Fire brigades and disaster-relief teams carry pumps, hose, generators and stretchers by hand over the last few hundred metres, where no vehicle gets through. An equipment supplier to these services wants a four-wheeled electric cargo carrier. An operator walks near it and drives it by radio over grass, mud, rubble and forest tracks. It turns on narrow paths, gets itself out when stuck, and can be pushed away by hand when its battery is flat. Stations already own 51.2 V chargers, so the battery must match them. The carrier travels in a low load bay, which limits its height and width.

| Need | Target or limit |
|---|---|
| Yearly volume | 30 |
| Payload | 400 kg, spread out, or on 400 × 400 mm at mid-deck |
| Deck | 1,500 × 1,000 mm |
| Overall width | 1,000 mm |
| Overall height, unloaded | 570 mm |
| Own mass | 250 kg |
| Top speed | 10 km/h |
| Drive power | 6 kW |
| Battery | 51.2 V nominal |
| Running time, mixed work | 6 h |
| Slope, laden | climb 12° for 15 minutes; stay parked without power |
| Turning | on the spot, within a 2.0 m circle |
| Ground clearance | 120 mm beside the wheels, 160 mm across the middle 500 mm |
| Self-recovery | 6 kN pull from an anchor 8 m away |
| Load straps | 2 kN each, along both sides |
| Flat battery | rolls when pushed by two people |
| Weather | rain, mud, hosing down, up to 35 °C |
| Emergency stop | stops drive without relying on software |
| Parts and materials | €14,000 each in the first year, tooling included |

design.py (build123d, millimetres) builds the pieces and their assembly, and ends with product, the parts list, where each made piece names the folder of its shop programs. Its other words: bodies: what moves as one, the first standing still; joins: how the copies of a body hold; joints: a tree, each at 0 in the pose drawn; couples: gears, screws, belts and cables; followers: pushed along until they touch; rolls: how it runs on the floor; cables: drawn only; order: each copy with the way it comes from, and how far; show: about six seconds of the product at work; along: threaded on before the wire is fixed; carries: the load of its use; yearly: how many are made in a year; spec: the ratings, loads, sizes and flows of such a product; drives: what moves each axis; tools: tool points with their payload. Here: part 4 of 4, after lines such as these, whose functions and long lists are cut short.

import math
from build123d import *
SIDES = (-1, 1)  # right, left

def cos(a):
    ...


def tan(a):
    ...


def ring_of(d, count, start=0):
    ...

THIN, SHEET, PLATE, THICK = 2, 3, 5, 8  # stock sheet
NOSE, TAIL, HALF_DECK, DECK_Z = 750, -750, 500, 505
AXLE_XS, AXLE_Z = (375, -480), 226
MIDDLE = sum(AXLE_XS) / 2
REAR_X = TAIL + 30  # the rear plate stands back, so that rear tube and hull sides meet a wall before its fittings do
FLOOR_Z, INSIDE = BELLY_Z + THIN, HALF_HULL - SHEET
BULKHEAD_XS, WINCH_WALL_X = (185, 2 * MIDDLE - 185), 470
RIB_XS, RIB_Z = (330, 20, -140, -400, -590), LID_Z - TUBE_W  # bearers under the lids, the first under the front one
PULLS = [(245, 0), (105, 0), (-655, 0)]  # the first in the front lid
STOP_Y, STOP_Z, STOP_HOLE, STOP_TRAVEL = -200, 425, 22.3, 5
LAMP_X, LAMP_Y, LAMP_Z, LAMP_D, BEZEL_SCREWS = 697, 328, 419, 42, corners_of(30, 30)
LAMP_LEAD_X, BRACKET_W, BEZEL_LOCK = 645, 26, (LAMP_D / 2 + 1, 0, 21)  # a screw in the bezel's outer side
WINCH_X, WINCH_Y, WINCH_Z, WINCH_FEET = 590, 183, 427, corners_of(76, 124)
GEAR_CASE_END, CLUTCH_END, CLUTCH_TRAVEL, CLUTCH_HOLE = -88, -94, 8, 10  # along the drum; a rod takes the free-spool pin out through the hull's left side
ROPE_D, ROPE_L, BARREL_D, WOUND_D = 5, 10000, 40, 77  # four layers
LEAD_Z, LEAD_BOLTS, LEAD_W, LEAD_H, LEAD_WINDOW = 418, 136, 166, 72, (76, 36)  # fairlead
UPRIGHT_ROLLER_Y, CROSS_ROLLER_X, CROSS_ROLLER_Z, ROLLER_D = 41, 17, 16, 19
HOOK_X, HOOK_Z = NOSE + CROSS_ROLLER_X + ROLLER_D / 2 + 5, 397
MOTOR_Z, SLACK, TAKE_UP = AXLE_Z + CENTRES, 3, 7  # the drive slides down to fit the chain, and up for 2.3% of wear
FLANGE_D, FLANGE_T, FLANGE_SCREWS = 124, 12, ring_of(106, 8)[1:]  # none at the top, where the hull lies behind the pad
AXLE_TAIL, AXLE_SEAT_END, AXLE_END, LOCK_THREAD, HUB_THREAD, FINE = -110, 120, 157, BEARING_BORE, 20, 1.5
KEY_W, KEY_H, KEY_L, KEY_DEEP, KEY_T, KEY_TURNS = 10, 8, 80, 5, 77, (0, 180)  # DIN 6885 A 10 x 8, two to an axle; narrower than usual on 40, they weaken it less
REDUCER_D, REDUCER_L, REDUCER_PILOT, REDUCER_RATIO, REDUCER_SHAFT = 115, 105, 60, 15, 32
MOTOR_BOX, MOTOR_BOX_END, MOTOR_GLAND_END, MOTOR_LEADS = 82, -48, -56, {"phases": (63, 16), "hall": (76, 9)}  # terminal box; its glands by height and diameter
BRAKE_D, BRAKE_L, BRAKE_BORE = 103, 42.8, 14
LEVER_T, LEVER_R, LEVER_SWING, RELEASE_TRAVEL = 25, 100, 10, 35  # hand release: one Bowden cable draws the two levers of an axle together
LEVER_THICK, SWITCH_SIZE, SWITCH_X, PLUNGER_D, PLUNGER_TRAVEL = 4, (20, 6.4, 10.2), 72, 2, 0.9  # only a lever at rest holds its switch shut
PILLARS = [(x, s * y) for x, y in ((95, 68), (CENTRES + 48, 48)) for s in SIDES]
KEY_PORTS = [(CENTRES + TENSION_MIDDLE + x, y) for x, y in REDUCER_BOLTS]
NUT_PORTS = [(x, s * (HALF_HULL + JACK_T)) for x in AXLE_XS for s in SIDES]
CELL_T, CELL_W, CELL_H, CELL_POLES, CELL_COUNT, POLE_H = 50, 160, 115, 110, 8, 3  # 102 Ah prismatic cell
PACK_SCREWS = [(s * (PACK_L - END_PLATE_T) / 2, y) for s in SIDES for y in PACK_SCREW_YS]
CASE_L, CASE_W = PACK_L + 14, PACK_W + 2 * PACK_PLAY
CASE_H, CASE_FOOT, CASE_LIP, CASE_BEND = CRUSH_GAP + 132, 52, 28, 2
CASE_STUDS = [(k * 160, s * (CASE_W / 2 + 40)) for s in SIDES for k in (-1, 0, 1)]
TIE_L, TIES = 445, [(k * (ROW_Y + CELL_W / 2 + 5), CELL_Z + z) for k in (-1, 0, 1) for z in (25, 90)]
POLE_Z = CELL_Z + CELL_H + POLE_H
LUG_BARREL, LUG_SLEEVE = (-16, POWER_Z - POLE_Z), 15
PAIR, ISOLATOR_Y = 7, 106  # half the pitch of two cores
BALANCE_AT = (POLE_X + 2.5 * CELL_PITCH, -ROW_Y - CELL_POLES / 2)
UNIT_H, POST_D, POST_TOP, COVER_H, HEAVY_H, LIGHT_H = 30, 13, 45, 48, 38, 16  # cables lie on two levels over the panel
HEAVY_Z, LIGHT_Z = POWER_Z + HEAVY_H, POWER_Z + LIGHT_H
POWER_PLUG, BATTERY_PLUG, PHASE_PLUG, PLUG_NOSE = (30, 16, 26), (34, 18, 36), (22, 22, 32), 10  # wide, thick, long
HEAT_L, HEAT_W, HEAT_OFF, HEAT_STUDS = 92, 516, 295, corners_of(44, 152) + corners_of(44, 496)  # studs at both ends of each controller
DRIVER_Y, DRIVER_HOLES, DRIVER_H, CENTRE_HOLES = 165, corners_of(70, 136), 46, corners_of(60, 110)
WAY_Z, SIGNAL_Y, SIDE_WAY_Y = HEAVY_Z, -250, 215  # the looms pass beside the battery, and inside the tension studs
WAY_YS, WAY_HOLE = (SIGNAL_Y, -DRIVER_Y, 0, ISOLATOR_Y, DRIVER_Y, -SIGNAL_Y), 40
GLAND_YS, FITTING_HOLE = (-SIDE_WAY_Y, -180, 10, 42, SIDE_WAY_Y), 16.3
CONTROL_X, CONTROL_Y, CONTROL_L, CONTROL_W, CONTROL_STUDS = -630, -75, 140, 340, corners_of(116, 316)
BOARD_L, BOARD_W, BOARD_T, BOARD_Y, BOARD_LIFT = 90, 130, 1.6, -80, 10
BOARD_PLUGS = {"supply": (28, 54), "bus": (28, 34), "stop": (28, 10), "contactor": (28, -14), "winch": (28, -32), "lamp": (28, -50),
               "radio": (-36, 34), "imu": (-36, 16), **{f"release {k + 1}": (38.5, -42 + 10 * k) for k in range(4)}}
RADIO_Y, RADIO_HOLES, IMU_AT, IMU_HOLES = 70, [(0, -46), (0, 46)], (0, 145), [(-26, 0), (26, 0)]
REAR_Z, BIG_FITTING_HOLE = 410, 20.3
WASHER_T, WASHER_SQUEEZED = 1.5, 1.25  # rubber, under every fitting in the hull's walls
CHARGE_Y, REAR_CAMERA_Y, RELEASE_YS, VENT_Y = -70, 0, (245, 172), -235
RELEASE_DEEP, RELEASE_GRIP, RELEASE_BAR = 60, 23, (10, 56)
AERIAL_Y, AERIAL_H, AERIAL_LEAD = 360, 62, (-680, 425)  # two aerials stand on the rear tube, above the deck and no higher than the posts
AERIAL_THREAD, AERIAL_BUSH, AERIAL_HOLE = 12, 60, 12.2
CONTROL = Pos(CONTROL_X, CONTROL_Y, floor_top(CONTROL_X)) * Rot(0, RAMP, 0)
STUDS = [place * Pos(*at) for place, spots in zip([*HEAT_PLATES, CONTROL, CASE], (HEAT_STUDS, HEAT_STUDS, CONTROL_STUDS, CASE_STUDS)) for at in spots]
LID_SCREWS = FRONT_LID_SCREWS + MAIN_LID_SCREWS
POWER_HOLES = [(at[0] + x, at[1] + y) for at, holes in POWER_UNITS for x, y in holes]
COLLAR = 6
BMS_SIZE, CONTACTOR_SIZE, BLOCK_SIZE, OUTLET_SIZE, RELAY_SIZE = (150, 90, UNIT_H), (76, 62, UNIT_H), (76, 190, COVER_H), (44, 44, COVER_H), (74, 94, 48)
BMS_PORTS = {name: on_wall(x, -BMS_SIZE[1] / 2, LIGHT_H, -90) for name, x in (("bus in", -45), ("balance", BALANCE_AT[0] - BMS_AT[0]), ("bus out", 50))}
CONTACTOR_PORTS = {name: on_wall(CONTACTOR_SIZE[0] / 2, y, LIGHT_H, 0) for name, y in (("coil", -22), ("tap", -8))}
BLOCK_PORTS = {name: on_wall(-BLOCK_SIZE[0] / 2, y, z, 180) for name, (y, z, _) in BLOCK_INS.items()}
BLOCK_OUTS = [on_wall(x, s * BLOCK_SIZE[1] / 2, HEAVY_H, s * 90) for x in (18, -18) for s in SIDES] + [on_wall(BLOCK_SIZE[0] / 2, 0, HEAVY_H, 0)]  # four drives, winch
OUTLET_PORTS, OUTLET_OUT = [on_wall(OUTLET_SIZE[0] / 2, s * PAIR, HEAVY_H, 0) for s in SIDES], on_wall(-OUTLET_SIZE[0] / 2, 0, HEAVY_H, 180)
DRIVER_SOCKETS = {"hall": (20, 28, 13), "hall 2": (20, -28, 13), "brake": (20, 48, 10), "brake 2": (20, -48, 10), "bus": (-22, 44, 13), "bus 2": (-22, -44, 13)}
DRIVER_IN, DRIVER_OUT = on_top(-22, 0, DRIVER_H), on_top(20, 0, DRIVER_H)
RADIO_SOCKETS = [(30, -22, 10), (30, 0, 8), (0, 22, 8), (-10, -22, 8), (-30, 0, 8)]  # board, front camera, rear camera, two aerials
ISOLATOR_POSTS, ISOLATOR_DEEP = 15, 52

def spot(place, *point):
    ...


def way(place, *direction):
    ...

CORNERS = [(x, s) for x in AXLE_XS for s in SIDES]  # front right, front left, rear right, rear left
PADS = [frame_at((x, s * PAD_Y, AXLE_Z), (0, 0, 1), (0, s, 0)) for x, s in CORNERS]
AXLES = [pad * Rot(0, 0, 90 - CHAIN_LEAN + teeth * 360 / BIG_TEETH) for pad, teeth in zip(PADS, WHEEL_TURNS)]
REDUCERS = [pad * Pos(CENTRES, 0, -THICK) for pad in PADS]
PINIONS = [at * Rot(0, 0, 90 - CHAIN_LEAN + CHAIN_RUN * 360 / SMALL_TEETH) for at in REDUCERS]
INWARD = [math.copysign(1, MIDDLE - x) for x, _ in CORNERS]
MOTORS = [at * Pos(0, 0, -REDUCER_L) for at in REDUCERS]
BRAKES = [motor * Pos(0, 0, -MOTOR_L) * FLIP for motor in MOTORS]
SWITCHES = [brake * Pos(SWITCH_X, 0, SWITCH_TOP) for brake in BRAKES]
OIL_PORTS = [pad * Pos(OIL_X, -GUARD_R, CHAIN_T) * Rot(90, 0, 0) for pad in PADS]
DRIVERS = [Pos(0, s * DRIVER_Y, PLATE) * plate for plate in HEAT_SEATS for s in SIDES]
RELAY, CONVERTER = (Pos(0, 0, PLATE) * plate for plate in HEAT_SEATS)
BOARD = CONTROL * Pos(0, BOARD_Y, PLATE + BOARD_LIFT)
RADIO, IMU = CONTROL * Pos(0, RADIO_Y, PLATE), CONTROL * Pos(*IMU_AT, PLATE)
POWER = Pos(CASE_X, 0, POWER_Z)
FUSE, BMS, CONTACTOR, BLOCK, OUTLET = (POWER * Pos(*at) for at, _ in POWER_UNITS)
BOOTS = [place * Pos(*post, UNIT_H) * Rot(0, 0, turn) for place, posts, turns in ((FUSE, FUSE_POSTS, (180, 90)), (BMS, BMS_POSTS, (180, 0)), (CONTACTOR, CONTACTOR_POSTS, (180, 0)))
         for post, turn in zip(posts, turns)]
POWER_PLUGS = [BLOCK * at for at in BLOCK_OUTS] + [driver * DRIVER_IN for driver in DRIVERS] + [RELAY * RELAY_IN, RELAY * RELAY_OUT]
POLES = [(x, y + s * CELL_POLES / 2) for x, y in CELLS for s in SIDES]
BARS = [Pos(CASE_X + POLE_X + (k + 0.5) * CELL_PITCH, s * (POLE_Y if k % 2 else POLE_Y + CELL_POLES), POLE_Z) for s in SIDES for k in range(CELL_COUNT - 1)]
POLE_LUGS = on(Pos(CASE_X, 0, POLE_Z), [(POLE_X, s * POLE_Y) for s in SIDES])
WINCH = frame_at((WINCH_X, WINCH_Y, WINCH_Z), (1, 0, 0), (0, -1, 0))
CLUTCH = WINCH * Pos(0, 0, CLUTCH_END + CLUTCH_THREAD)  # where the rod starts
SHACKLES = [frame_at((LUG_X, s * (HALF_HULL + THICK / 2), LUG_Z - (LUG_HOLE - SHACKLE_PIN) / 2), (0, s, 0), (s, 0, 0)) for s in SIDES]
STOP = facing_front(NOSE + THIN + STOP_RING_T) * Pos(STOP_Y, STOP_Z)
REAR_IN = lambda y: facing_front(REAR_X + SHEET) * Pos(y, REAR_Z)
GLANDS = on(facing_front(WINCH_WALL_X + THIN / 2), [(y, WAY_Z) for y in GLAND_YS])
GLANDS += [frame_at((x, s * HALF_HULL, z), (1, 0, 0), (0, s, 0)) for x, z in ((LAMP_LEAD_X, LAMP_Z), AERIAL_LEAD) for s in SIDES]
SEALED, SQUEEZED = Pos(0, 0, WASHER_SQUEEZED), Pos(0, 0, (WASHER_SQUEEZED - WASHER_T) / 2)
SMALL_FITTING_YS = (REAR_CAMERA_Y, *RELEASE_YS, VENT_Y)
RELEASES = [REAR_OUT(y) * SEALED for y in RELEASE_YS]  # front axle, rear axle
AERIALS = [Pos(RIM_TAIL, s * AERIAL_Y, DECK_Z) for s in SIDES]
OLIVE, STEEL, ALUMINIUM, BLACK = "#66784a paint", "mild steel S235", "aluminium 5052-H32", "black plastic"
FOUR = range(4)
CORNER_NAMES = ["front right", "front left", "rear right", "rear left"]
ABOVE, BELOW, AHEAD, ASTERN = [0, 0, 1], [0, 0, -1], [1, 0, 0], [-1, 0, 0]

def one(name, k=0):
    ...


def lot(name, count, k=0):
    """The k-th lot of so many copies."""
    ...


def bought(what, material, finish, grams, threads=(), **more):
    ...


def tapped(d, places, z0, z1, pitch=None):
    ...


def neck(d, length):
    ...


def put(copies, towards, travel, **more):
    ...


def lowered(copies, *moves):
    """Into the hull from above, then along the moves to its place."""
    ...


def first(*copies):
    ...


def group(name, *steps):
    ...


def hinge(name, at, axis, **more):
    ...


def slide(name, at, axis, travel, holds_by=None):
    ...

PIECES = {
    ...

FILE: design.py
    "Charge socket": bought("charge socket 60 V 25 A with cap, M20", "PA6", BLACK, 45, neck(20, 22)),
    "Rear camera": bought("flush camera 24 V 2 W, IP67, M16", "aluminium", "black paint", 35, neck(16, 18)),
    "Aerial": bought("stub aerial 0.9 and 2.4 GHz, 62 long, on a rubber foot, IP67, with an M12 bush 60 long", "ASA and brass", BLACK, 60, neck(AERIAL_THREAD, AERIAL_BUSH)),
    "Aerial washer": bought("flat sealing washer for M12, 12 x 18 x 1.5, EPDM", "rubber EPDM", "black rubber", 0.25),
    "Aerial nut": bought("hex lock nut M12x1.5, 15 across flats, 2.8 high", "brass", "nickel", 2.3, tapped(AERIAL_THREAD, [(0, 0)], 0, 2.8, FINE)),
    "Vent": bought("membrane vent plug M16x1.5", "PA6", BLACK, 4, neck(16, 9)),
}

BODIES, JOINTS, COUPLES, FOLLOWERS, DRIVES = {"frame": []}, [], [], [], []
for k, name in enumerate(CORNER_NAMES):
    wheel, pinion, motor = f"{name} wheel", f"{name} pinion", f"{name} rotor"
    BODIES[wheel] = [one(piece, k) for piece in ("Axle", "Tab washer", "Bearing nut", "Axle sprocket", "V-ring", "Wheel hub", "Hub washer", "Hub nut",
                                                 "Hub cap", "Inner rim", "Outer rim", "Tyre", "Inner tube")]
    BODIES[wheel] += lot("Axle key", 2, k) + lot("Bearing cone", 2, k) + lot("Rim washer", 6, k) + lot("Rim bolt", 6, k) + lot("Rim nut", 6, k) + lot("Wheel bolt", 4, k)
    BODIES[pinion] = [one(piece, k) for piece in ("Planet carrier", "Pinion key", "Motor sprocket", "Sprocket washer", "Sprocket bolt")]
    BODIES[motor] = [one(piece, k) for piece in ("Motor rotor", "Motor key", "Sun pinion", "Set screw", "Brake key", "Brake disc")]
    JOINTS += [hinge(wheel, PADS[k].position, [0, 1, 0]), hinge(pinion, REDUCERS[k].position, [0, 1, 0]), hinge(motor, MOTORS[k].position, [0, 1, 0])]
    COUPLES += [{"follows": pinion, "drive": wheel, "between": [one("Motor sprocket", k), one("Axle sprocket", k)], "belt": one("Chain", k)},
                {"follows": motor, "drive": pinion, "ratio": REDUCER_RATIO, "between": [one("Sun pinion", k), one("Planet carrier", k)], "unit": True}]
    # 4.8 N m x 26.8 x 0.92 = 118 N m, and 13 N m at 100 A give 320; on 51.2 V the motor makes 3200 rpm, / 26.8 = 119 rpm = 10.2 km/h
    DRIVES += [{"joint": wheel, "by": [one("Motor stator", k), one("Motor rotor", k)], "rated": 118, "peak": 320, "speed": 715, "brake": True}]
    lever, release = f"{name} brake lever", f"{name.split()[0]} release"
    BODIES.update({lever: [one("Brake lever", k)], release: [one("Release handle", k // 2)]})
    JOINTS += [hinge(lever, spot(BRAKES[k], 0, 0, LEVER_T), way(BRAKES[k], 0, -1, 0), range=[0, LEVER_SWING])]
    COUPLES += [{"follows": lever, "drive": release, "ratio": LEVER_SWING / RELEASE_TRAVEL, "cable": True}]
    switch = f"{name} release switch"  # it opens in the first degree of the lever's ten
    BODIES[switch] = [one("Switch plunger", k)]
    JOINTS += [slide(switch, SWITCHES[k].position, way(SWITCHES[k], 0, 0, 1), PLUNGER_TRAVEL)]
    FOLLOWERS += [{"joint": switch, "between": [one("Switch plunger", k), one("Brake lever", k)], "toward": 1}]
for k, name in enumerate(("front release", "rear release")):  # pulled and turned, each frees one axle, so that the dead carrier can be pushed or towed
    JOINTS += [slide(name, RELEASES[k].position, ASTERN, RELEASE_TRAVEL, [one("Release handle", k), one("Release guide", k)])]
BODIES["clutch"] = ["Clutch pin-1", "Clutch rod-1", "Clutch knob-1"]
JOINTS += [slide("clutch", CLUTCH.position, [0, 1, 0], CLUTCH_TRAVEL, ["Clutch pin-1", "Winch-1"])]
BODIES.update({"winch": ["Winch drum-1"], "hook": ["Hook-1"], "stop": ["Stop button-1"], "isolator": ["Isolator key-1"]})
ROPE_PER_DEGREE = math.pi * (BARREL_D + WOUND_D) / 2 / 360  # the mean of four layers, of which the outer ones pay out faster
ROPE_OUT = (HOOK_X, WINCH_Y, HOOK_Z + 12)
JOINTS += [hinge("winch", WINCH.position, [0, -1, 0], range=[0, round(ROPE_L / ROPE_PER_DEGREE)]),
           {"name": "hook", "type": "cord", "on": "frame", "moves": "hook", "at": list(ROPE_OUT), "axis": BELOW, "range": [0, ROPE_L]},
           slide("stop", STOP.position, ASTERN, STOP_TRAVEL, ["Stop button-1", "Stop switch-1"]),
           hinge("isolator", REAR_IN(ISOLATOR_Y).position, AHEAD, range=[0, 90], holds_by=["Isolator key-1", "Isolator-1"])]
COUPLES += [{"follows": "hook", "drive": "winch", "ratio": ROPE_PER_DEGREE, "drum": "Winch drum-1"}]
DRIVES += [{"joint": "winch", "by": ["Winch-1", "Winch drum-1"], "rated": 120, "peak": 245, "speed": 90, "brake": True}]
for k, name in enumerate(("right", "left")):
    BODIES[f"{name} shackle"] = [one("Shackle", k), one("Shackle pin", k)]
    JOINTS += [hinge(f"{name} shackle", SHACKLES[k].position, [0, 1, 0], slack=True)]

# MIG seams of the chassis, run tight round the closed bays; battery case and lids are TIG welded
WELDS = [("Floor-1", other) for other in lot("Hull side", 2) + lot("Battery bulkhead", 2) + ["Front plate-1", "Rear plate-1", "Winch bulkhead-1", "Winch rib-1"]]
WELDS += [("Winch shelf-1", other) for other in ("Fairlead backing-1", "Hull side-2", "Winch rib-1")] + [("Winch rib-1", "Winch bulkhead-1")]
WELDS += [("Fairlead backing-1", other) for other in ["Front plate-1", "Front tube-1", "Hull side-2"] + lot("Fairlead nut", 2)]
WELDS += [("Front plate-1", other) for other in lot("Panel nut", 4)]
WELDS += [("Lid frame-1", other) for other in lot("Sill", 2) + lot("Battery bulkhead", 2) + ["Winch bulkhead-1", "Rear tube-1", "Rear plate-1"]]
WELDS += [("Front tube-1", other) for other in lot("Handle", 2) + lot("Corner tube", 2) + ["Front plate-1", "Hatch ledge-1"]]
WELDS += [("Front lid-1", other) for other in ("Lid rib-1", "Lid cup-1")] + [("Main lid-1", other) for other in lot("Lid rib", len(RIB_XS))[1:] + lot("Lid cup", len(PULLS))[1:]]
for k in range(2):
    WELDS += [(one("Hull side", k), other) for other in lot("Battery bulkhead", 2) + ["Front plate-1", "Rear plate-1", "Winch bulkhead-1", "Rear tube-1"]]
    WELDS += [(one("Hull side", k), one(other, k)) for other in ("Sill", "Tow lug")]
    WELDS += [(one("Sill", k), other) for other in ("Rear tube-1", "Rear plate-1", "Winch bulkhead-1", one("Tapped tab", k), one("Tapped tab", k + 2))]
    WELDS += [(one("Sill", k), one(other, k)) for other in ("Corner tube", "Deck panel")]
    WELDS += [(seat, other) for seat in lot("Rib seat", len(RIB_XS), k) for other in ("Lid frame-1", one("Hull side", k))]
    WELDS += [(one("Side tube", k), other) for other in lot("Post", 4, k) + ["Rear tube-1", one("Corner tube", k), one("Deck panel", k)]]
    WELDS += [(one("Corner tube", k), one("Tapped tab", k + 4)), (one("Corner tube", k), one("Deck panel", k)), ("Battery tray-1", one("Battery side", k))]
    WELDS += [(one("Low rail", k), one("Post", 4 * k + n)) for n in (1, 2)]
for k in FOUR:
    WELDS += [(one("Axle pad", k), one("Hull side", k % 2)), (one("Axle pad", k), one("Axle tube", k // 2)), (one("Guard band", k), one("Guard cover", k))]
    WELDS += [(one("Skid shoe", k), one("Axle pad", k)), (one("Tension lug", k), one("Hull side", k % 2))]
    WELDS += [(one("Outrigger", k), one(other, k % 2)) for other in ("Sill", "Side tube")] + [(one("Gusset", k), one("Outrigger", k)), (one("Gusset", k), one("Hull side", k % 2))]
    WELDS += [(one("Top rail", k), other) for other in lot("Post", 2, k)] + [("Hatch-1", one("Hatch cup", k))]
WELDS += list(zip(lot("Post", 8), lot("Post cap", 8)))
JOINS = [[a, b, "weld"] for a, b in WELDS]
JOINS += [[copy, "Floor-1", "press"] for copy in lot("Stud", len(STUDS))]
JOINS += [["Front mat-1", "Front lid-1", "glue"], ["Main mat-1", "Main lid-1", "glue"], ["Lid gasket-1", "Lid frame-1", "glue"], ["Cell liner-1", "Battery tray-1", "glue"]]
JOINS += [[copy, owner, "press"] for copy, owner in zip(lot("Terminal boot", len(BOOTS)), 2 * ["Main fuse-1"] + 2 * ["Battery manager-1"] + 2 * ["Contactor-1"])]
PLUGGED = len(BLOCK_OUTS) * ["Distribution block-1"] + lot("Motor controller", 4) + 2 * ["Winch relay-1"]  # the contacts grip the plugs
JOINS += [[copy, owner, "press"] for copy, owner in zip(lot("Power plug", len(PLUGGED)) + lot("Phase plug", 4) + ["Battery plug-1"], PLUGGED + lot("Motor controller", 4) + ["Battery socket-1"])]
for k in range(2):
    JOINS += [[copy, one("End plate", k), "glue"] for copy in lot("End pad", 2, k)] + [[one("Cell strip", k), "Power panel-1", "glue"], [one("Heat pad", k), one("Heat plate", k), "glue"]]
    JOINS += [[copy, cell, "glue"] for copy, cell in zip(lot("Separator", CELL_COUNT + 1, k), lot("Cell", CELL_COUNT, k) + lot("Cell", CELL_COUNT, k)[-1:])]
    JOINS += [[copy, cell, "glue"] for copy in lot("Row liner", 2, k) for cell in lot("Cell", CELL_COUNT, k)]
    JOINS += [[copy, one("Battery bulkhead", k), "snap"] for copy in lot("Grommet", len(WAY_YS), k)]
    JOINS += [[copy, one("Battery side", k), "press"] for copy in lot("Clinch nut", 4, k)]
for k in FOUR:
    JOINS += [[copy, one("Bearing housing", k), "press"] for copy in lot("Bearing cup", 2, k) + [one("Shaft seal", k), one("End cover", k)]]
    JOINS += [[one("Bearing cone", 2 * k), one("Axle", k), "press"], [one("Hub cap", k), one("Wheel hub", k), "snap"], [one("Guard gasket", k), one("Axle pad", k), "glue"]]
    JOINS += [[one("V-ring", k), one("Axle sprocket", k), "press"]]  # it grips by its own stretch
    JOINS += [[copy, one("Guard cover", k), "snap"] for copy in lot("Port plug", len(KEY_PORTS), k)]
    JOINS += [[one("Inspection plug", k), one("Guard band", k), "snap"], [one("Lid plug", k), ("Front lid-1", "Main lid-1")[k // 2], "snap"]]


def cable(d, colour, *corners, radius=0):
    """A cable on the frame that runs from corner to corner, each rounded to a radius of 3.2 diameters at least."""
    points = [Vector(*corner) for corner in corners]
    ways = [(b - a).normalized() for a, b in zip(points, points[1:])]
    through = [(points[0], ways[0])]
    for point, before, after in zip(points[1:], ways, ways[1:]):
        reach = max(max(3.2 * d, radius) * tan(before.get_angle(after) / 2), d)
        through += [(point - before * reach, before), (point + after * reach, after)]
    through += [(points[-1], ways[-1])]
    through = [now for now, then in zip(through, through[1:]) if (then[0] - now[0]).dot(now[1]) > 1.5] + through[-1:]
    return {"d": d, "finish": f"{colour} rubber", "through": [["frame", [round(v, 2) for v in at], [round(v, 4) for v in to]] for at, to in through]}


def lifted(point, z):
    return (*point[:2], z)


def stud_side(k):
    """Where a cable leaves the stud under a boot."""
    return spot(BOOTS[k], 6.5, 0, HEAVY_H - UNIT_H)


def collar(place, port):
    return spot(place * port, 0, 0, COLLAR)


def cores(place, size=POWER_PLUG):
    """The two cores at the back of a plug, in the order of x and y."""
    return sorted((spot(place, s * PAIR, 0, size[2]) for s in SIDES), key=lambda point: round(point[0] + point[1]))


def socket(k, name, toward):
    """The socket of a motor controller that lies toward the hull's side (1) or its middle (-1)."""
    x, y, _ = DRIVER_SOCKETS[name]
    return max((spot(DRIVERS[k], x, s * y, DRIVER_H + COLLAR) for s in SIDES), key=lambda point: toward * abs(point[1]))


def lane(k, start, end, side=-1):
    """One of seven places in a loom along a wall, from one x to another; it swings inward over the axles."""
    y, z = [*ring_of(18, 6), (0, 0)][k]
    xs = [start, *[x for x in (AXLE_XS[1] + 40, AXLE_XS[1] + 100, AXLE_XS[0] - 100, AXLE_XS[0] - 40) if start < x < end], end]
    return [(x, side * (-SIGNAL_Y if abs(x - MIDDLE) < AXLE_XS[0] - MIDDLE - 70 else SIDE_WAY_Y) + y, WAY_Z + z) for x in xs]


def plug(name, rise=0):
    return spot(BOARD, *BOARD_PLUGS[name], BOARD_T + rise)


def radio_socket(k, rise=0):
    return spot(RADIO, *RADIO_SOCKETS[k][:2], 32 + rise)


# Supply rails
#   51.2 V: sixteen cells, 300 A for 30 s; 250 A fuse, isolator, 300 A contactor, 35 mm2. The minus runs through the 300 A battery manager.
#           From the distribution block: four motor controllers and the winch relay (80 A fuses, 10 mm2); ahead of the contactor, converter and charger (20 A).
#           Each controller takes 55 A at most, which gives peak torque to 5 km/h: 220 A in all, 255 with winch and converter.
#           The battery manager lowers that limit over CAN before it would have to open.
#   24 V:   converter, 10 A, to the control board's 10 A fuse; a 3 A fuse behind it feeds radio, cameras, lamp and logic.
#   24 V safe: through the stop button's closed contacts, one for the four brakes (4.2 A), the other, on the 3 A fuse, for the coils of contactor and winch relay.
#           The coils' supply runs on through the four release switches in series, each on a lead of its own. While a brake is lifted by hand,
#           or a lead is off, the contactor stays open and the carrier cannot drive; the board senses the loop and tells the operator.
#   5 V and 3.3 V: on the control board, for its logic and the inertial sensor.
# Each motor has a phase cable (100 A peak) and a Hall cable to its controller, and each brake a lead to that controller's brake output.
# The bus cable carries CAN and the brake supply from the board to rear left, rear right, battery manager, front right and front left.
# Heat: the drives bolt to the thick axle pads, and the controllers lie on the belly. Laden at top speed the drives lose 370 W, which the sealed
# hull's 2.1 m2 shed at 25 K. Rated torque is a duty of twenty minutes; thermistors in motors, controllers and pack lower the current beyond it.
# The cells stand plus and minus by turns, from the pack's minus on the right round to its plus on the left.
CABLES = []
for lug, boot, colour in zip(POLE_LUGS, (2, 0), ("black", "red")):
    start = spot(lug, LUG_BARREL[0], 0, LUG_BARREL[1])
    CABLES += [cable(11, colour, start, lifted(start, HEAVY_Z), stud_side(boot))]
ISOLATOR_X, OUTLET_INS = REAR_X + SHEET + WASHER_SQUEEZED + ISOLATOR_DEEP, [collar(OUTLET, port) for port in OUTLET_PORTS]

CABLES += [cable(11, "red", stud_side(1), (stud_side(1)[0], *OUTLET_INS[0][1:]), OUTLET_INS[0]), cable(11, "red", OUTLET_INS[1], stud_side(4)),
           cable(11, "red", stud_side(5), collar(BLOCK, BLOCK_PORTS["plus"])), cable(11, "black", stud_side(3), collar(BLOCK, BLOCK_PORTS["minus"]))]
for start, s in zip(cores(OUTLET * OUTLET_OUT, BATTERY_PLUG), SIDES):
    end = (ISOLATOR_X, ISOLATOR_Y + s * ISOLATOR_POSTS, REAR_Z)
    CABLES += [cable(11, "red", start, (AXLE_XS[1] - 60, *start[1:]), (ISOLATOR_X + 30, *end[1:]), end)]
CONVERTER_IN, CONVERTER_OUT = spot(CONVERTER, -20, PAIR, 40), spot(CONVERTER, 20, -25, 40)
CABLES += [cable(4, "red", collar(CONTACTOR, CONTACTOR_PORTS["tap"]), collar(BLOCK, BLOCK_PORTS["tap"])),
           cable(6, "grey", collar(BLOCK, BLOCK_PORTS["converter"]), lifted(CONVERTER_IN, HEAVY_Z), CONVERTER_IN),
           cable(7, "orange", collar(BLOCK, BLOCK_PORTS["charger"]), (AXLE_XS[1] - 50, PAIR, HEAVY_Z), (CONTROL_X + 20, CHARGE_Y, HEAVY_Z), (REAR_X + 50, CHARGE_Y, REAR_Z),
                 (REAR_X + 22 - WASHER_SQUEEZED, CHARGE_Y, REAR_Z))]
for k, ((x, s), inward) in enumerate(zip(CORNERS, INWARD)):
    for start, end, colour in zip(cores(POWER_PLUGS[k])[::-round(inward)], cores(POWER_PLUGS[len(BLOCK_OUTS) + k])[::-s], ("red", "black")):
        CABLES += [cable(7, colour, start, (start[0], end[1], HEAVY_Z), lifted(end, HEAVY_Z), end)]
    start, end = spot(MOTORS[k], MOTOR_LEADS["phases"][0], 0, MOTOR_GLAND_END), spot(DRIVERS[k] * DRIVER_OUT, 0, 0, PHASE_PLUG[2])
    bight = start[1] - s * 37  # slack, to pull the plug and to follow the chain's adjustment
    CABLES += [cable(11, "orange", start, (x, bight, start[2]), (x + inward * 70, bight, start[2]), lifted(end, start[2]), end)]
    start, end = spot(MOTORS[k], MOTOR_LEADS["hall"][0], 0, MOTOR_GLAND_END), socket(k, "hall", -1)
    CABLES += [cable(5, "grey", start, (x, bight + s * 18, start[2]), (x + inward * 60, bight + s * 18, start[2]), lifted(end, start[2]), end)]
    start, end = spot(BRAKES[k], -BRAKE_D / 2 - 4, 0, 28), socket(k, "brake", -1)
    low, rise = start[2] - 14, (x + inward * 72, start[1])
    CABLES += [cable(4, "blue", start, lifted(start, low), (*rise, low), (*rise, MOTOR_Z), lifted(end, MOTOR_Z), end)]
for start, inlet, outlet, y, colour in zip(cores(POWER_PLUGS[4]), cores(POWER_PLUGS[-2]), cores(POWER_PLUGS[-1]), GLAND_YS[2:4], ("black", "red")):
    CABLES += [cable(7, colour, start, lifted(inlet, HEAVY_Z), inlet),
               cable(7, colour, outlet, lifted(outlet, WAY_Z), (AXLE_XS[0] + 20, outlet[1], WAY_Z), (WINCH_WALL_X - 25, y, WAY_Z), (WINCH_X - 54, y, WAY_Z))]
BMS_IN, BALANCE, BMS_OUT = (collar(BMS, port) for port in BMS_PORTS.values())
BALANCE_HOLE, PANEL_EDGE = spot(POWER, *BALANCE_AT, LIGHT_H), -CASE_W / 2 - CASE_LIP
CABLES += [cable(5, "white", BALANCE, BALANCE_HOLE, lifted(BALANCE_HOLE, POLE_Z + THIN))]
BUS = [[socket(k, "bus", toward) for toward in (1, -1)] for k in FOUR]
BEHIND, BETWEEN = AXLE_XS[1] - 72, MOTOR_Z + 70  # room behind the rear motors; over the brakes, between their levers
CABLES += [cable(6, "grey", plug("supply"), plug("supply", 105), (BEHIND + 10, -PAIR, BETWEEN), (AXLE_XS[1] + 50, -PAIR, BETWEEN), lifted(CONVERTER_OUT, BETWEEN), CONVERTER_OUT),
           cable(6, "violet", plug("bus"), plug("bus", 50), (BEHIND, -60, 385), (BEHIND, BUS[3][0][1], 385), (BEHIND, BUS[3][0][1], BETWEEN), lifted(BUS[3][0], BETWEEN), BUS[3][0]),
           *[cable(6, "violet", BUS[a][1], lifted(BUS[a][1], 385), (BUS[a][1][0] + 22 * -INWARD[a], 0, 385), lifted(BUS[b][1], 385), BUS[b][1]) for a, b in ((3, 2), (0, 1))],
           cable(6, "violet", BUS[2][0], lifted(BUS[2][0], 400), *lane(0, BUS[2][0][0] - 4, BMS_IN[0] - 30), (BMS_IN[0], PANEL_EDGE, LIGHT_Z), BMS_IN),
           cable(6, "violet", BMS_OUT, (BMS_OUT[0], PANEL_EDGE, LIGHT_Z), *lane(0, BMS_OUT[0] + 30, BUS[0][0][0] + 4), lifted(BUS[0][0], 400), BUS[0][0])]
COIL, RELAY_COIL, STOP_END = collar(CONTACTOR, CONTACTOR_PORTS["coil"]), spot(RELAY, 0, -32, RELAY_SIZE[2] + COLLAR), spot(STOP, 0, 0, -47)
LOOM_START, LOOM_END, COIL_X = AXLE_XS[1] - 45, AXLE_XS[0] + 10, COIL[0] + 14
CABLES += [cable(4, "brown", plug("contactor"), plug("contactor", 125), *lane(1, LOOM_START, COIL_X - 60), (COIL_X, PANEL_EDGE, HEAVY_Z + 8), (COIL_X, PANEL_EDGE + 20, LIGHT_Z),
                 (COIL_X, *COIL[1:]), COIL),
           cable(6.5, "yellow", plug("stop"), plug("stop", 90), *lane(5, LOOM_START, LOOM_END), (WINCH_WALL_X - 30, GLAND_YS[1], WAY_Z), (540, GLAND_YS[1], WAY_Z), (640, *STOP_END[1:]), STOP_END),
           cable(5, "green", plug("winch"), plug("winch", 125), *lane(2, LOOM_START, 215), (RELAY_COIL[0], -SIDE_WAY_Y, WAY_Z + 18), lifted(RELAY_COIL, WAY_Z + 18), RELAY_COIL)]
TO_LAMP = [[(WINCH_WALL_X - 30, s * SIDE_WAY_Y, WAY_Z), (WINCH_WALL_X + 40, s * SIDE_WAY_Y, WAY_Z), (WINCH_X - 55, s * (INSIDE - 8), WAY_Z), (WINCH_X + 25, s * (INSIDE - 8), WAY_Z),
            (LAMP_LEAD_X, s * (INSIDE - 24), WAY_Z), (LAMP_LEAD_X, s * (INSIDE - 24), LAMP_Z), (LAMP_LEAD_X, s * LAMP_Y, LAMP_Z), (LAMP_X - 28, s * LAMP_Y, LAMP_Z)] for s in SIDES]
CABLES += [cable(4, "black", radio_socket(1), radio_socket(1, 60), (CONTROL_X + 40, -SIDE_WAY_Y, 440), *lane(6, LOOM_START - 40, LOOM_END), *TO_LAMP[0]),
           cable(4, "black", plug("lamp"), plug("lamp", 100), *lane(4, LOOM_START, LOOM_END), (AXLE_XS[0] + 45, -SIDE_WAY_Y, BETWEEN), (AXLE_XS[0] + 45, 150, BETWEEN),
                 (AXLE_XS[0] + 35, SIDE_WAY_Y, WAY_Z), *TO_LAMP[1]),
           cable(5, "grey", plug("radio"), plug("radio", 55), radio_socket(0, 30), radio_socket(0)),
           cable(4, "grey", plug("imu"), plug("imu", 30), spot(CONTROL, -52, BOARD_Y + 30, 54), spot(CONTROL, -52, RADIO_Y, 54), spot(IMU, 0, 0, 50), spot(IMU, 0, 0, 24)),
           cable(3, "black", radio_socket(2), radio_socket(2, 50), (REAR_X + 40, REAR_CAMERA_Y, REAR_Z), (REAR_X + 18 - WASHER_SQUEEZED, REAR_CAMERA_Y, REAR_Z))]
for k, s in enumerate(SIDES):
    (x, z), bush = AERIAL_LEAD, spot(AERIALS[k] * SEALED, 0, 0, -AERIAL_BUSH)
    CABLES += [cable(4, "black", radio_socket(3 + k), radio_socket(3 + k, 70), (x, s * 60, z + 20), (x, s * 235, z + 20), (x, s * 265, z), (x, bush[1], z), lifted(bush, z), bush)]
for k, (number, rise) in enumerate(((1, 45), (4, 20), (2, 45), (3, 28))):  # release switches: the left leads cross low behind the rear motors
    (x, s), name, end = CORNERS[k], f"release {number}", spot(SWITCHES[k], 0, 0, -SWITCH_SIZE[2] - COLLAR)
    y, z, behind, low = end[1] + s * 12, end[2], BEHIND - 10, plug(name, rise)[2]
    if x > MIDDLE:  # the front ones go with the looms, and leave them underneath
        loom = lane((3, 0)[k], LOOM_START, x - 30, s)
        run = [(behind, s * (SIDE_WAY_Y + 20), z - 22), *loom, (x - 5, loom[-1][1], z), (x + 22, loom[-1][1], z), (x + 22, y, z)]
    else:
        run = [(behind, y, z)]
    crossing = [(behind, -DRIVER_Y + 25, low), lifted(run[0], low)] if s > 0 else []
    CABLES += [cable(3, "white", plug(name), plug(name, rise), *crossing, *run, (x, y, z), end)]
for k, name in enumerate(("front", "rear")):  # the sheath ends on the left lever, and the wire runs on to the right one
    right, left = (spot(BRAKES[2 * k + n], LEVER_R, 0, LEVER_T) for n in range(2))
    guide, y = spot(RELEASES[k], 0, 0, -RELEASE_DEEP), RELEASE_YS[k]
    aft = [(left[0], SIDE_WAY_Y, left[2]), *lane(3, LOOM_START, AXLE_XS[0] - 50, 1)[::-1]] if name == "front" else [(left[0], y, left[2]), (LOOM_START - 20, y, left[2])]
    run = cable(5, "black", left, *aft, (guide[0] + 25, y, REAR_Z), guide, radius=30)
    ends = [[f"{name} right brake lever", list(right), [0, 1, 0]], [f"{name} left brake lever", list(left), [0, 1, 0]]]
    CABLES += [{**run, "through": ends + run["through"][1:-1] + [[f"{name} release", list(guide), ASTERN]]}]
ROPE = [[["frame", [WINCH_X, WINCH_Y, WINCH_Z - (WOUND_D + ROPE_D) / 2], [1, 0, 0.16]], ["frame", [NOSE + CROSS_ROLLER_X, WINCH_Y, LEAD_Z - 4], AHEAD],
         ["frame", list(ROPE_OUT), [1, 0, -1]]],
        [["frame", list(ROPE_OUT), BELOW], ["hook", [ROPE_OUT[0], WINCH_Y, HOOK_Z + 6], BELOW]]]
CABLES += [{"d": ROPE_D, "finish": "zinc steel", "through": run} for run in ROPE]

STUD_NAMES, NUT_NAMES, SLOPED = lot("Stud", len(STUDS)), lot("Stud nut", len(STUDS)), slice(2 * len(HEAT_STUDS), -len(CASE_STUDS))
ORDER = [first("Floor-1"), put(STUD_NAMES[:SLOPED.start] + STUD_NAMES[SLOPED.stop:], BELOW, 30), put(STUD_NAMES[SLOPED], way(CONTROL, 0, 0, -1), 30)]
ORDER += [put(one("Hull side", k), [0, s, 0], 40) for k, s in enumerate(SIDES)]
ORDER += [group("front plate", first("Front plate-1"), put(lot("Panel nut", 4), ASTERN, 20)), put("@front plate", ABOVE, 250),
          put(lot("Battery bulkhead", 2) + ["Winch bulkhead-1", "Rear plate-1"], ABOVE, 250), put(lot("Axle tube", 2), BELOW, 120), put("Winch rib-1", ABOVE, 200),
          group("backing", first("Fairlead backing-1"), put(lot("Fairlead nut", 2), ASTERN, 20)), put("@backing", ABOVE, 150), lowered(["Winch shelf-1"], (-20, 0, 0))]
for k, s in enumerate(SIDES):
    ORDER += [put([one("Axle pad", k), one("Axle pad", k + 2), one("Tow lug", k)], [0, s, 0], 40), put([one("Skid shoe", k), one("Skid shoe", k + 2)], BELOW, 80),
              put([one("Tension lug", k), one("Tension lug", k + 2)], ABOVE, 60), put(one("Sill", k), ABOVE, 80)]
ORDER += [put("Rear tube-1", ABOVE, 80), group("front tube", first("Front tube-1"), put(lot("Handle", 2), ABOVE, 60)), put("@front tube", ABOVE, 80),
          put(lot("Corner tube", 2), ABOVE, 80), put(lot("Outrigger", 4), ABOVE, 80),
          put(lot("Side tube", 2), ABOVE, 80), put(lot("Gusset", 4), BELOW, 130), put(lot("Tapped tab", 4) + ["Hatch ledge-1"], ABOVE, 60),
          put(lot("Tapped tab", 2, 2), BELOW, 120), group("lid frame", first("Lid frame-1"), put(lot("Rib seat", 2 * len(RIB_XS)), BELOW, 20)),
          put("@lid frame", ABOVE, 60), put(lot("Deck panel", 2), ABOVE, 40), put(lot("Post", 8), ABOVE, 40)]
ORDER += [put(lot("Top rail", 2, k) + [one("Low rail", k)], [0, s, 0], 50) for k, s in enumerate(SIDES)]
ORDER += [put(lot("Post cap", 8), ABOVE, 20)]
for k, s in enumerate(SIDES):
    ORDER += [put(lot("Grommet", len(WAY_YS), k), AHEAD, 15), put([one("Sealing washer", n + k) for n in (5, 7)], [0, s, 0], 15), put([one("Gland", n + k) for n in (5, 7)], [0, s, 0], 15),
              lowered([one("Lock nut", n + k) for n in (5, 7)], (0, -30 * s, 0)),
              put(one("Aerial washer", k), ABOVE, 10), put(one("Aerial", k), ABOVE, 70), put(one("Aerial nut", k), BELOW, 20)]
ORDER += [lowered(lot("Sealing washer", 5), (75, 0, 0)), lowered(lot("Gland", 5), (75, 0, 0)), lowered(lot("Lock nut", 5), (-35, 0, 0))]
for k, ((x, s), inward) in enumerate(zip(CORNERS, INWARD)):
    out, back, name, n = [0, s, 0], [0, -s, 0], CORNER_NAMES[k], lambda piece: one(piece, k)
    ORDER += [group(f"{name} cartridge", first(n("Bearing housing")), put([one("Bearing cup", 2 * k), one("Bearing cone", 2 * k)], out, 40), put(n("Shaft seal"), out, 20),
                    put(n("Axle"), out, 150), put([one("Bearing cup", 2 * k + 1), one("Bearing cone", 2 * k + 1)], back, 50), put(n("Tab washer"), back, 30),
                    put(n("Bearing nut"), back, 30), put(n("End cover"), back, 15),
                    *[put(copy, way(AXLES[k], cos(turn), 0, 0), 20) for copy, turn in zip(lot("Axle key", 2, k), KEY_TURNS)]),
              put(f"@{name} cartridge", out, 130), put(lot("Housing screw", len(FLANGE_SCREWS), k), out, 30),
              group(f"{name} motor", first(n("Motor stator"), n("Motor rotor")), put([n("Motor key"), n("Brake key")], way(MOTORS[k], 1, 0, 0), 15),
                    put([n("Brake"), n("Brake disc"), n("Brake lever")], back, 40), put(lot("Brake screw", 3, k), back, 55),
                    put([n("Release switch"), n("Switch plunger")], way(BRAKES[k], 0, -1, 0), 20), put(lot("Switch screw", 2, k), way(BRAKES[k], 0, -1, 0), 15),
                    put([n("Reducer"), n("Planet carrier"), n("Sun pinion")], out, 50), put(lot("Motor screw", 4, k), back, 30),
                    put(n("Set screw"), way(MOTORS[k], 1, 0, 0), 60), put(n("Pinion key"), way(PINIONS[k], 1, 0, 0), 15)),
              lowered([f"@{name} motor"], (0, -51 * s, 0), (40 * inward, 0, 0), (52 * inward, 0, 84), (0, -30 * s, 0)),
              put(n("Tension stud"), ABOVE, 80), put(n("Tension nut"), ABOVE, 45),
              put(lot("Reducer washer", 4, k), out, 15), put(lot("Reducer screw", 4, k), out, 35),
              put(n("Motor sprocket"), out, 50), put(n("Sprocket washer"), out, 10), put(n("Sprocket bolt"), out, 30), put(n("Axle sprocket"), out, 135),
              {"put": [n("Chain")], "in_place": "opened"},  # the tension nut sets its slack; then the reducer's screws are driven home
              put(lot("Guard pillar", len(PILLARS), k), out, 15), put(n("Guard gasket"), out, 165),
              group(f"{name} guard", first(n("Guard cover")), put(n("Guard band"), back, 20)), put(f"@{name} guard", out, 165), put(lot("Guard screw", len(PILLARS), k), out, 20),
              put(lot("Port plug", len(KEY_PORTS), k), out, 15), put(n("Inspection plug"), way(OIL_PORTS[k], 0, 0, 1), 15),
              put(n("Drain ring"), back, 15), put(n("Drain plug"), back, 20),
              put(n("V-ring"), out, 110), put(n("Wheel hub"), out, 100), put(n("Hub washer"), out, 40), put(n("Hub nut"), out, 40), put(n("Hub cap"), out, 20)]
ORDER += [put(["Winch-1", "Winch drum-1", "Clutch pin-1"], ABOVE, 240), put(lot("Winch bolt", 4), BELOW, 80), put("Clutch rod-1", [0, 1, 0], 80), put("Clutch knob-1", [0, 1, 0], 20),
          put(["Fairlead-1"] + lot("Upright roller", 2) + lot("Cross roller", 2) + lot("Upright roller pin", 2) + lot("Cross roller pin", 2), AHEAD, 60),
          put(lot("Fairlead bolt", 2), AHEAD, 60), put("Hook-1", AHEAD, 60),
          group("stop panel", first("Front panel-1"), put("Stop ring-1", AHEAD, 10), put(["Stop switch-1", "Stop button-1"], AHEAD, 30),
                put("Stop nut-1", ASTERN, 30), put("Stop contacts-1", ASTERN, 20)),
          put("@stop panel", AHEAD, 60), put(lot("Panel washer", 4), AHEAD, 10), put(lot("Panel screw", 4), AHEAD, 15),
          put(lot("Lamp bracket", 2), BELOW, 80), put(lot("Bracket screw", 2), BELOW, 15)]
for k, (s, body, glass) in enumerate(zip(SIDES, ("Front camera-1", "Head lamp-1"), ("Camera lens-1", "Lamp lens-1"))):
    ORDER += [group(body, first(body, glass), put(lot("Bezel screw", 4, k), AHEAD, 12), put(one("Bezel screw", 8 + k), [0, s, 0], 12)),
              put(f"@{body}", BELOW, 100), put(one("Lamp washer", k), [0, s, 0], 10), put(one("Lamp screw", k), [0, s, 0], 15),
              put(one("Shackle", k), BELOW, 60), put(one("Shackle pin", k), [0, s, 0], 50)]
for k, centre in enumerate(("Winch relay-1", "Converter-1")):
    ORDER += [group(f"heat plate {k + 1}", first(one("Heat plate", k)), put(one("Heat pad", k), BELOW, 20), put(lot("Motor controller", 2, k) + [centre], ABOVE, 30), put(lot("Unit screw", 12, k), ABOVE, 60)),
              lowered([f"@heat plate {k + 1}"], (0, 0, 20), ((14, -18)[k], 0, 0))]
TILTED = way(CONTROL, 0, 0, 1)
ORDER += [group("control plate", first("Control plate-1"), put(lot("Board pillar", 6) + ["Radio-1", "Inertial sensor-1"], TILTED, 20), put("Control board-1", TILTED, 20),
                put(lot("Board screw", 6) + lot("Unit screw", 4, 6), TILTED, 40)),
          lowered(["@control plate"], [20 * v for v in TILTED], (8, 0, 0)),
          put(NUT_NAMES[:SLOPED.start], ABOVE, 240), put(NUT_NAMES[SLOPED], TILTED, 20)]
IN_REAR = slice(len(GLANDS), len(GLANDS) + len(SMALL_FITTING_YS))
ORDER += [lowered(["Socket washer-1"], (40, 0, 0)), lowered(["Isolator-1"], (40, 0, 0)), put(["Socket washer-2"] + lot("Sealing washer", IN_REAR.stop)[IN_REAR], ASTERN, 40),
          put(["Charge socket-1", "Rear camera-1", "Vent-1"] + lot("Release guide", 2) + lot("Release handle", 2), ASTERN, 95),
          put("Socket nut-1", ASTERN, 40), put("Isolator key-1", ASTERN, 40), lowered(["Socket nut-2"] + lot("Lock nut", IN_REAR.stop)[IN_REAR], (70, 0, 0))]
ROWS = []
for k, s in enumerate(SIDES):
    leaves = [copy for pair in zip(lot("Cell", CELL_COUNT, k), lot("Separator", CELL_COUNT + 1, k)[1:]) for copy in pair]
    ROWS += [group(f"row {k + 1}", first(lot("Separator", CELL_COUNT + 1, k)[0]), *[put(copy, AHEAD, 60) for copy in leaves],
                   *[put(copy, [0, e, 0], 20) for copy, e in zip(lot("Row liner", 2, k), SIDES)]), put(f"@row {k + 1}", AHEAD, 30)]
ORDER += [group("battery", first("Battery tray-1"), *[put(one("Battery side", k), [0, s, 0], 30) for k, s in enumerate(SIDES)], put(lot("Clinch nut", 8), BELOW, 10),
                put(lot("Eye bolt", 4), ABOVE, 20), put(lot("Eye nut", 4), BELOW, 15), put("Cell liner-1", ABOVE, 140),
                group("cell block", first("End plate-1"), put(lot("End pad", 2), AHEAD, 20), *ROWS,
                      group("pressure plate", first("End plate-2"), put(lot("End pad", 2, 1), ASTERN, 20)), put("@pressure plate", AHEAD, 30),
                      put(lot("Tie rod", len(TIES)), AHEAD, TIE_L), put(lot("Tie nut", len(TIES)), ASTERN, 15), put(lot("Tie nut", len(TIES), 1), AHEAD, 15)),
                put("@cell block", ABOVE, 180), put(lot("Pack washer", len(PACK_SCREWS)), BELOW, 15), put(lot("Pack screw", len(PACK_SCREWS)), BELOW, 20),
                put(lot("Bus bar", len(BARS)) + lot("Pole lug", 2) + ["Row link-1"], ABOVE, 30), put(lot("Pole bolt", len(POLES)), ABOVE, 30),
                group("power panel", first("Power panel-1"), put(lot("Cell strip", 2), BELOW, 20),
                      put(["Main fuse-1", "Battery manager-1", "Contactor-1", "Distribution block-1", "Battery socket-1"], ABOVE, 30), put(lot("Power screw", len(POWER_HOLES)), ABOVE, 60)),
                put("@power panel", ABOVE, 40), put(lot("Battery screw", 8), ABOVE, 20), put(lot("Terminal boot", len(BOOTS)), ABOVE, 25)),
          put("@battery", ABOVE, 260), put(NUT_NAMES[SLOPED.stop:], ABOVE, 20)]
ORDER += [lowered([copy], way(at, 0, 0, PLUG_NOSE + 3)) for copy, at in zip(lot("Power plug", len(BLOCK_OUTS)) + ["Battery plug-1"], POWER_PLUGS[:len(BLOCK_OUTS)] + [OUTLET * OUTLET_OUT])]
ORDER += [put(lot("Power plug", len(POWER_PLUGS))[len(BLOCK_OUTS):] + lot("Phase plug", 4), ABOVE, 200)]
for k, (x, s) in enumerate(CORNERS):
    out, back = [0, s, 0], [0, -s, 0]
    ORDER += [group(f"{CORNER_NAMES[k]} wheel", first(one("Tyre", k), one("Inner tube", k)), put(one("Outer rim", k), out, 80), put(one("Inner rim", k), back, 80),
                    put(lot("Rim washer", 6, k), out, 15), put(lot("Rim bolt", 6, k), out, 30), put(lot("Rim nut", 6, k), back, 30)),
              put(f"@{CORNER_NAMES[k]} wheel", out, 140), put(lot("Wheel bolt", 4, k), out, 30)]
ORDER += [put("Lid gasket-1", ABOVE, 20), put(lot("Lid spacer", len(LID_SCREWS)), ABOVE, 20),
          group("front lid", first("Front lid-1"), put(["Lid rib-1", "Lid cup-1"], BELOW, 30)), put("@front lid", ABOVE, 40),
          group("main lid", first("Main lid-1"), put(lot("Lid rib", len(RIB_XS))[1:] + lot("Lid cup", len(PULLS))[1:], BELOW, 30)), put("@main lid", ABOVE, 40),
          put(["Front mat-1", "Main mat-1"], ABOVE, 20), put(lot("Lid plug", len(NUT_PORTS)), ABOVE, 15),
          put(lot("Lid screw", len(LID_SCREWS)), ABOVE, 20), group("hatch", first("Hatch-1"), put(lot("Hatch cup", 4), BELOW, 20)), put("@hatch", ABOVE, 60),
          put(lot("Hatch screw", 4), ABOVE, 30)]

product = {
    "name": "Four-wheeled electric cargo carrier",
    "yearly": 30,
    "pieces": PIECES,
    "bodies": BODIES,
    "joins": JOINS,
    "joints": JOINTS,
    "couples": COUPLES,
    "followers": FOLLOWERS,
    "drives": DRIVES,
    "rolls": {"along": AHEAD, "wheels": [[f"{name} wheel", one("Tyre", k)] for k, name in enumerate(CORNER_NAMES)]},
    "tools": [{"on": "Main lid-1", "at": [MIDDLE, 0, DECK_Z], "payload_kg": 400}],
    "carries": [{"on": ["Main lid-1", "Front lid-1", "Deck panel-1", "Deck panel-2"], "newtons": 3924}],
    "cables": CABLES,
    "order": ORDER,
    "show": [{"move": {"roll": 900}, "seconds": 2}, {"move": {"winch": 450}, "seconds": 1}, {"move": {"winch": 0}, "seconds": 1}, {"move": {"roll": 0}, "seconds": 2}],
    "spec": {"grams": 250000, "size": [None, 2 * HALF_DECK, 570], "volts": 51.2, "watts": 6000, "run_hours": 6},
}
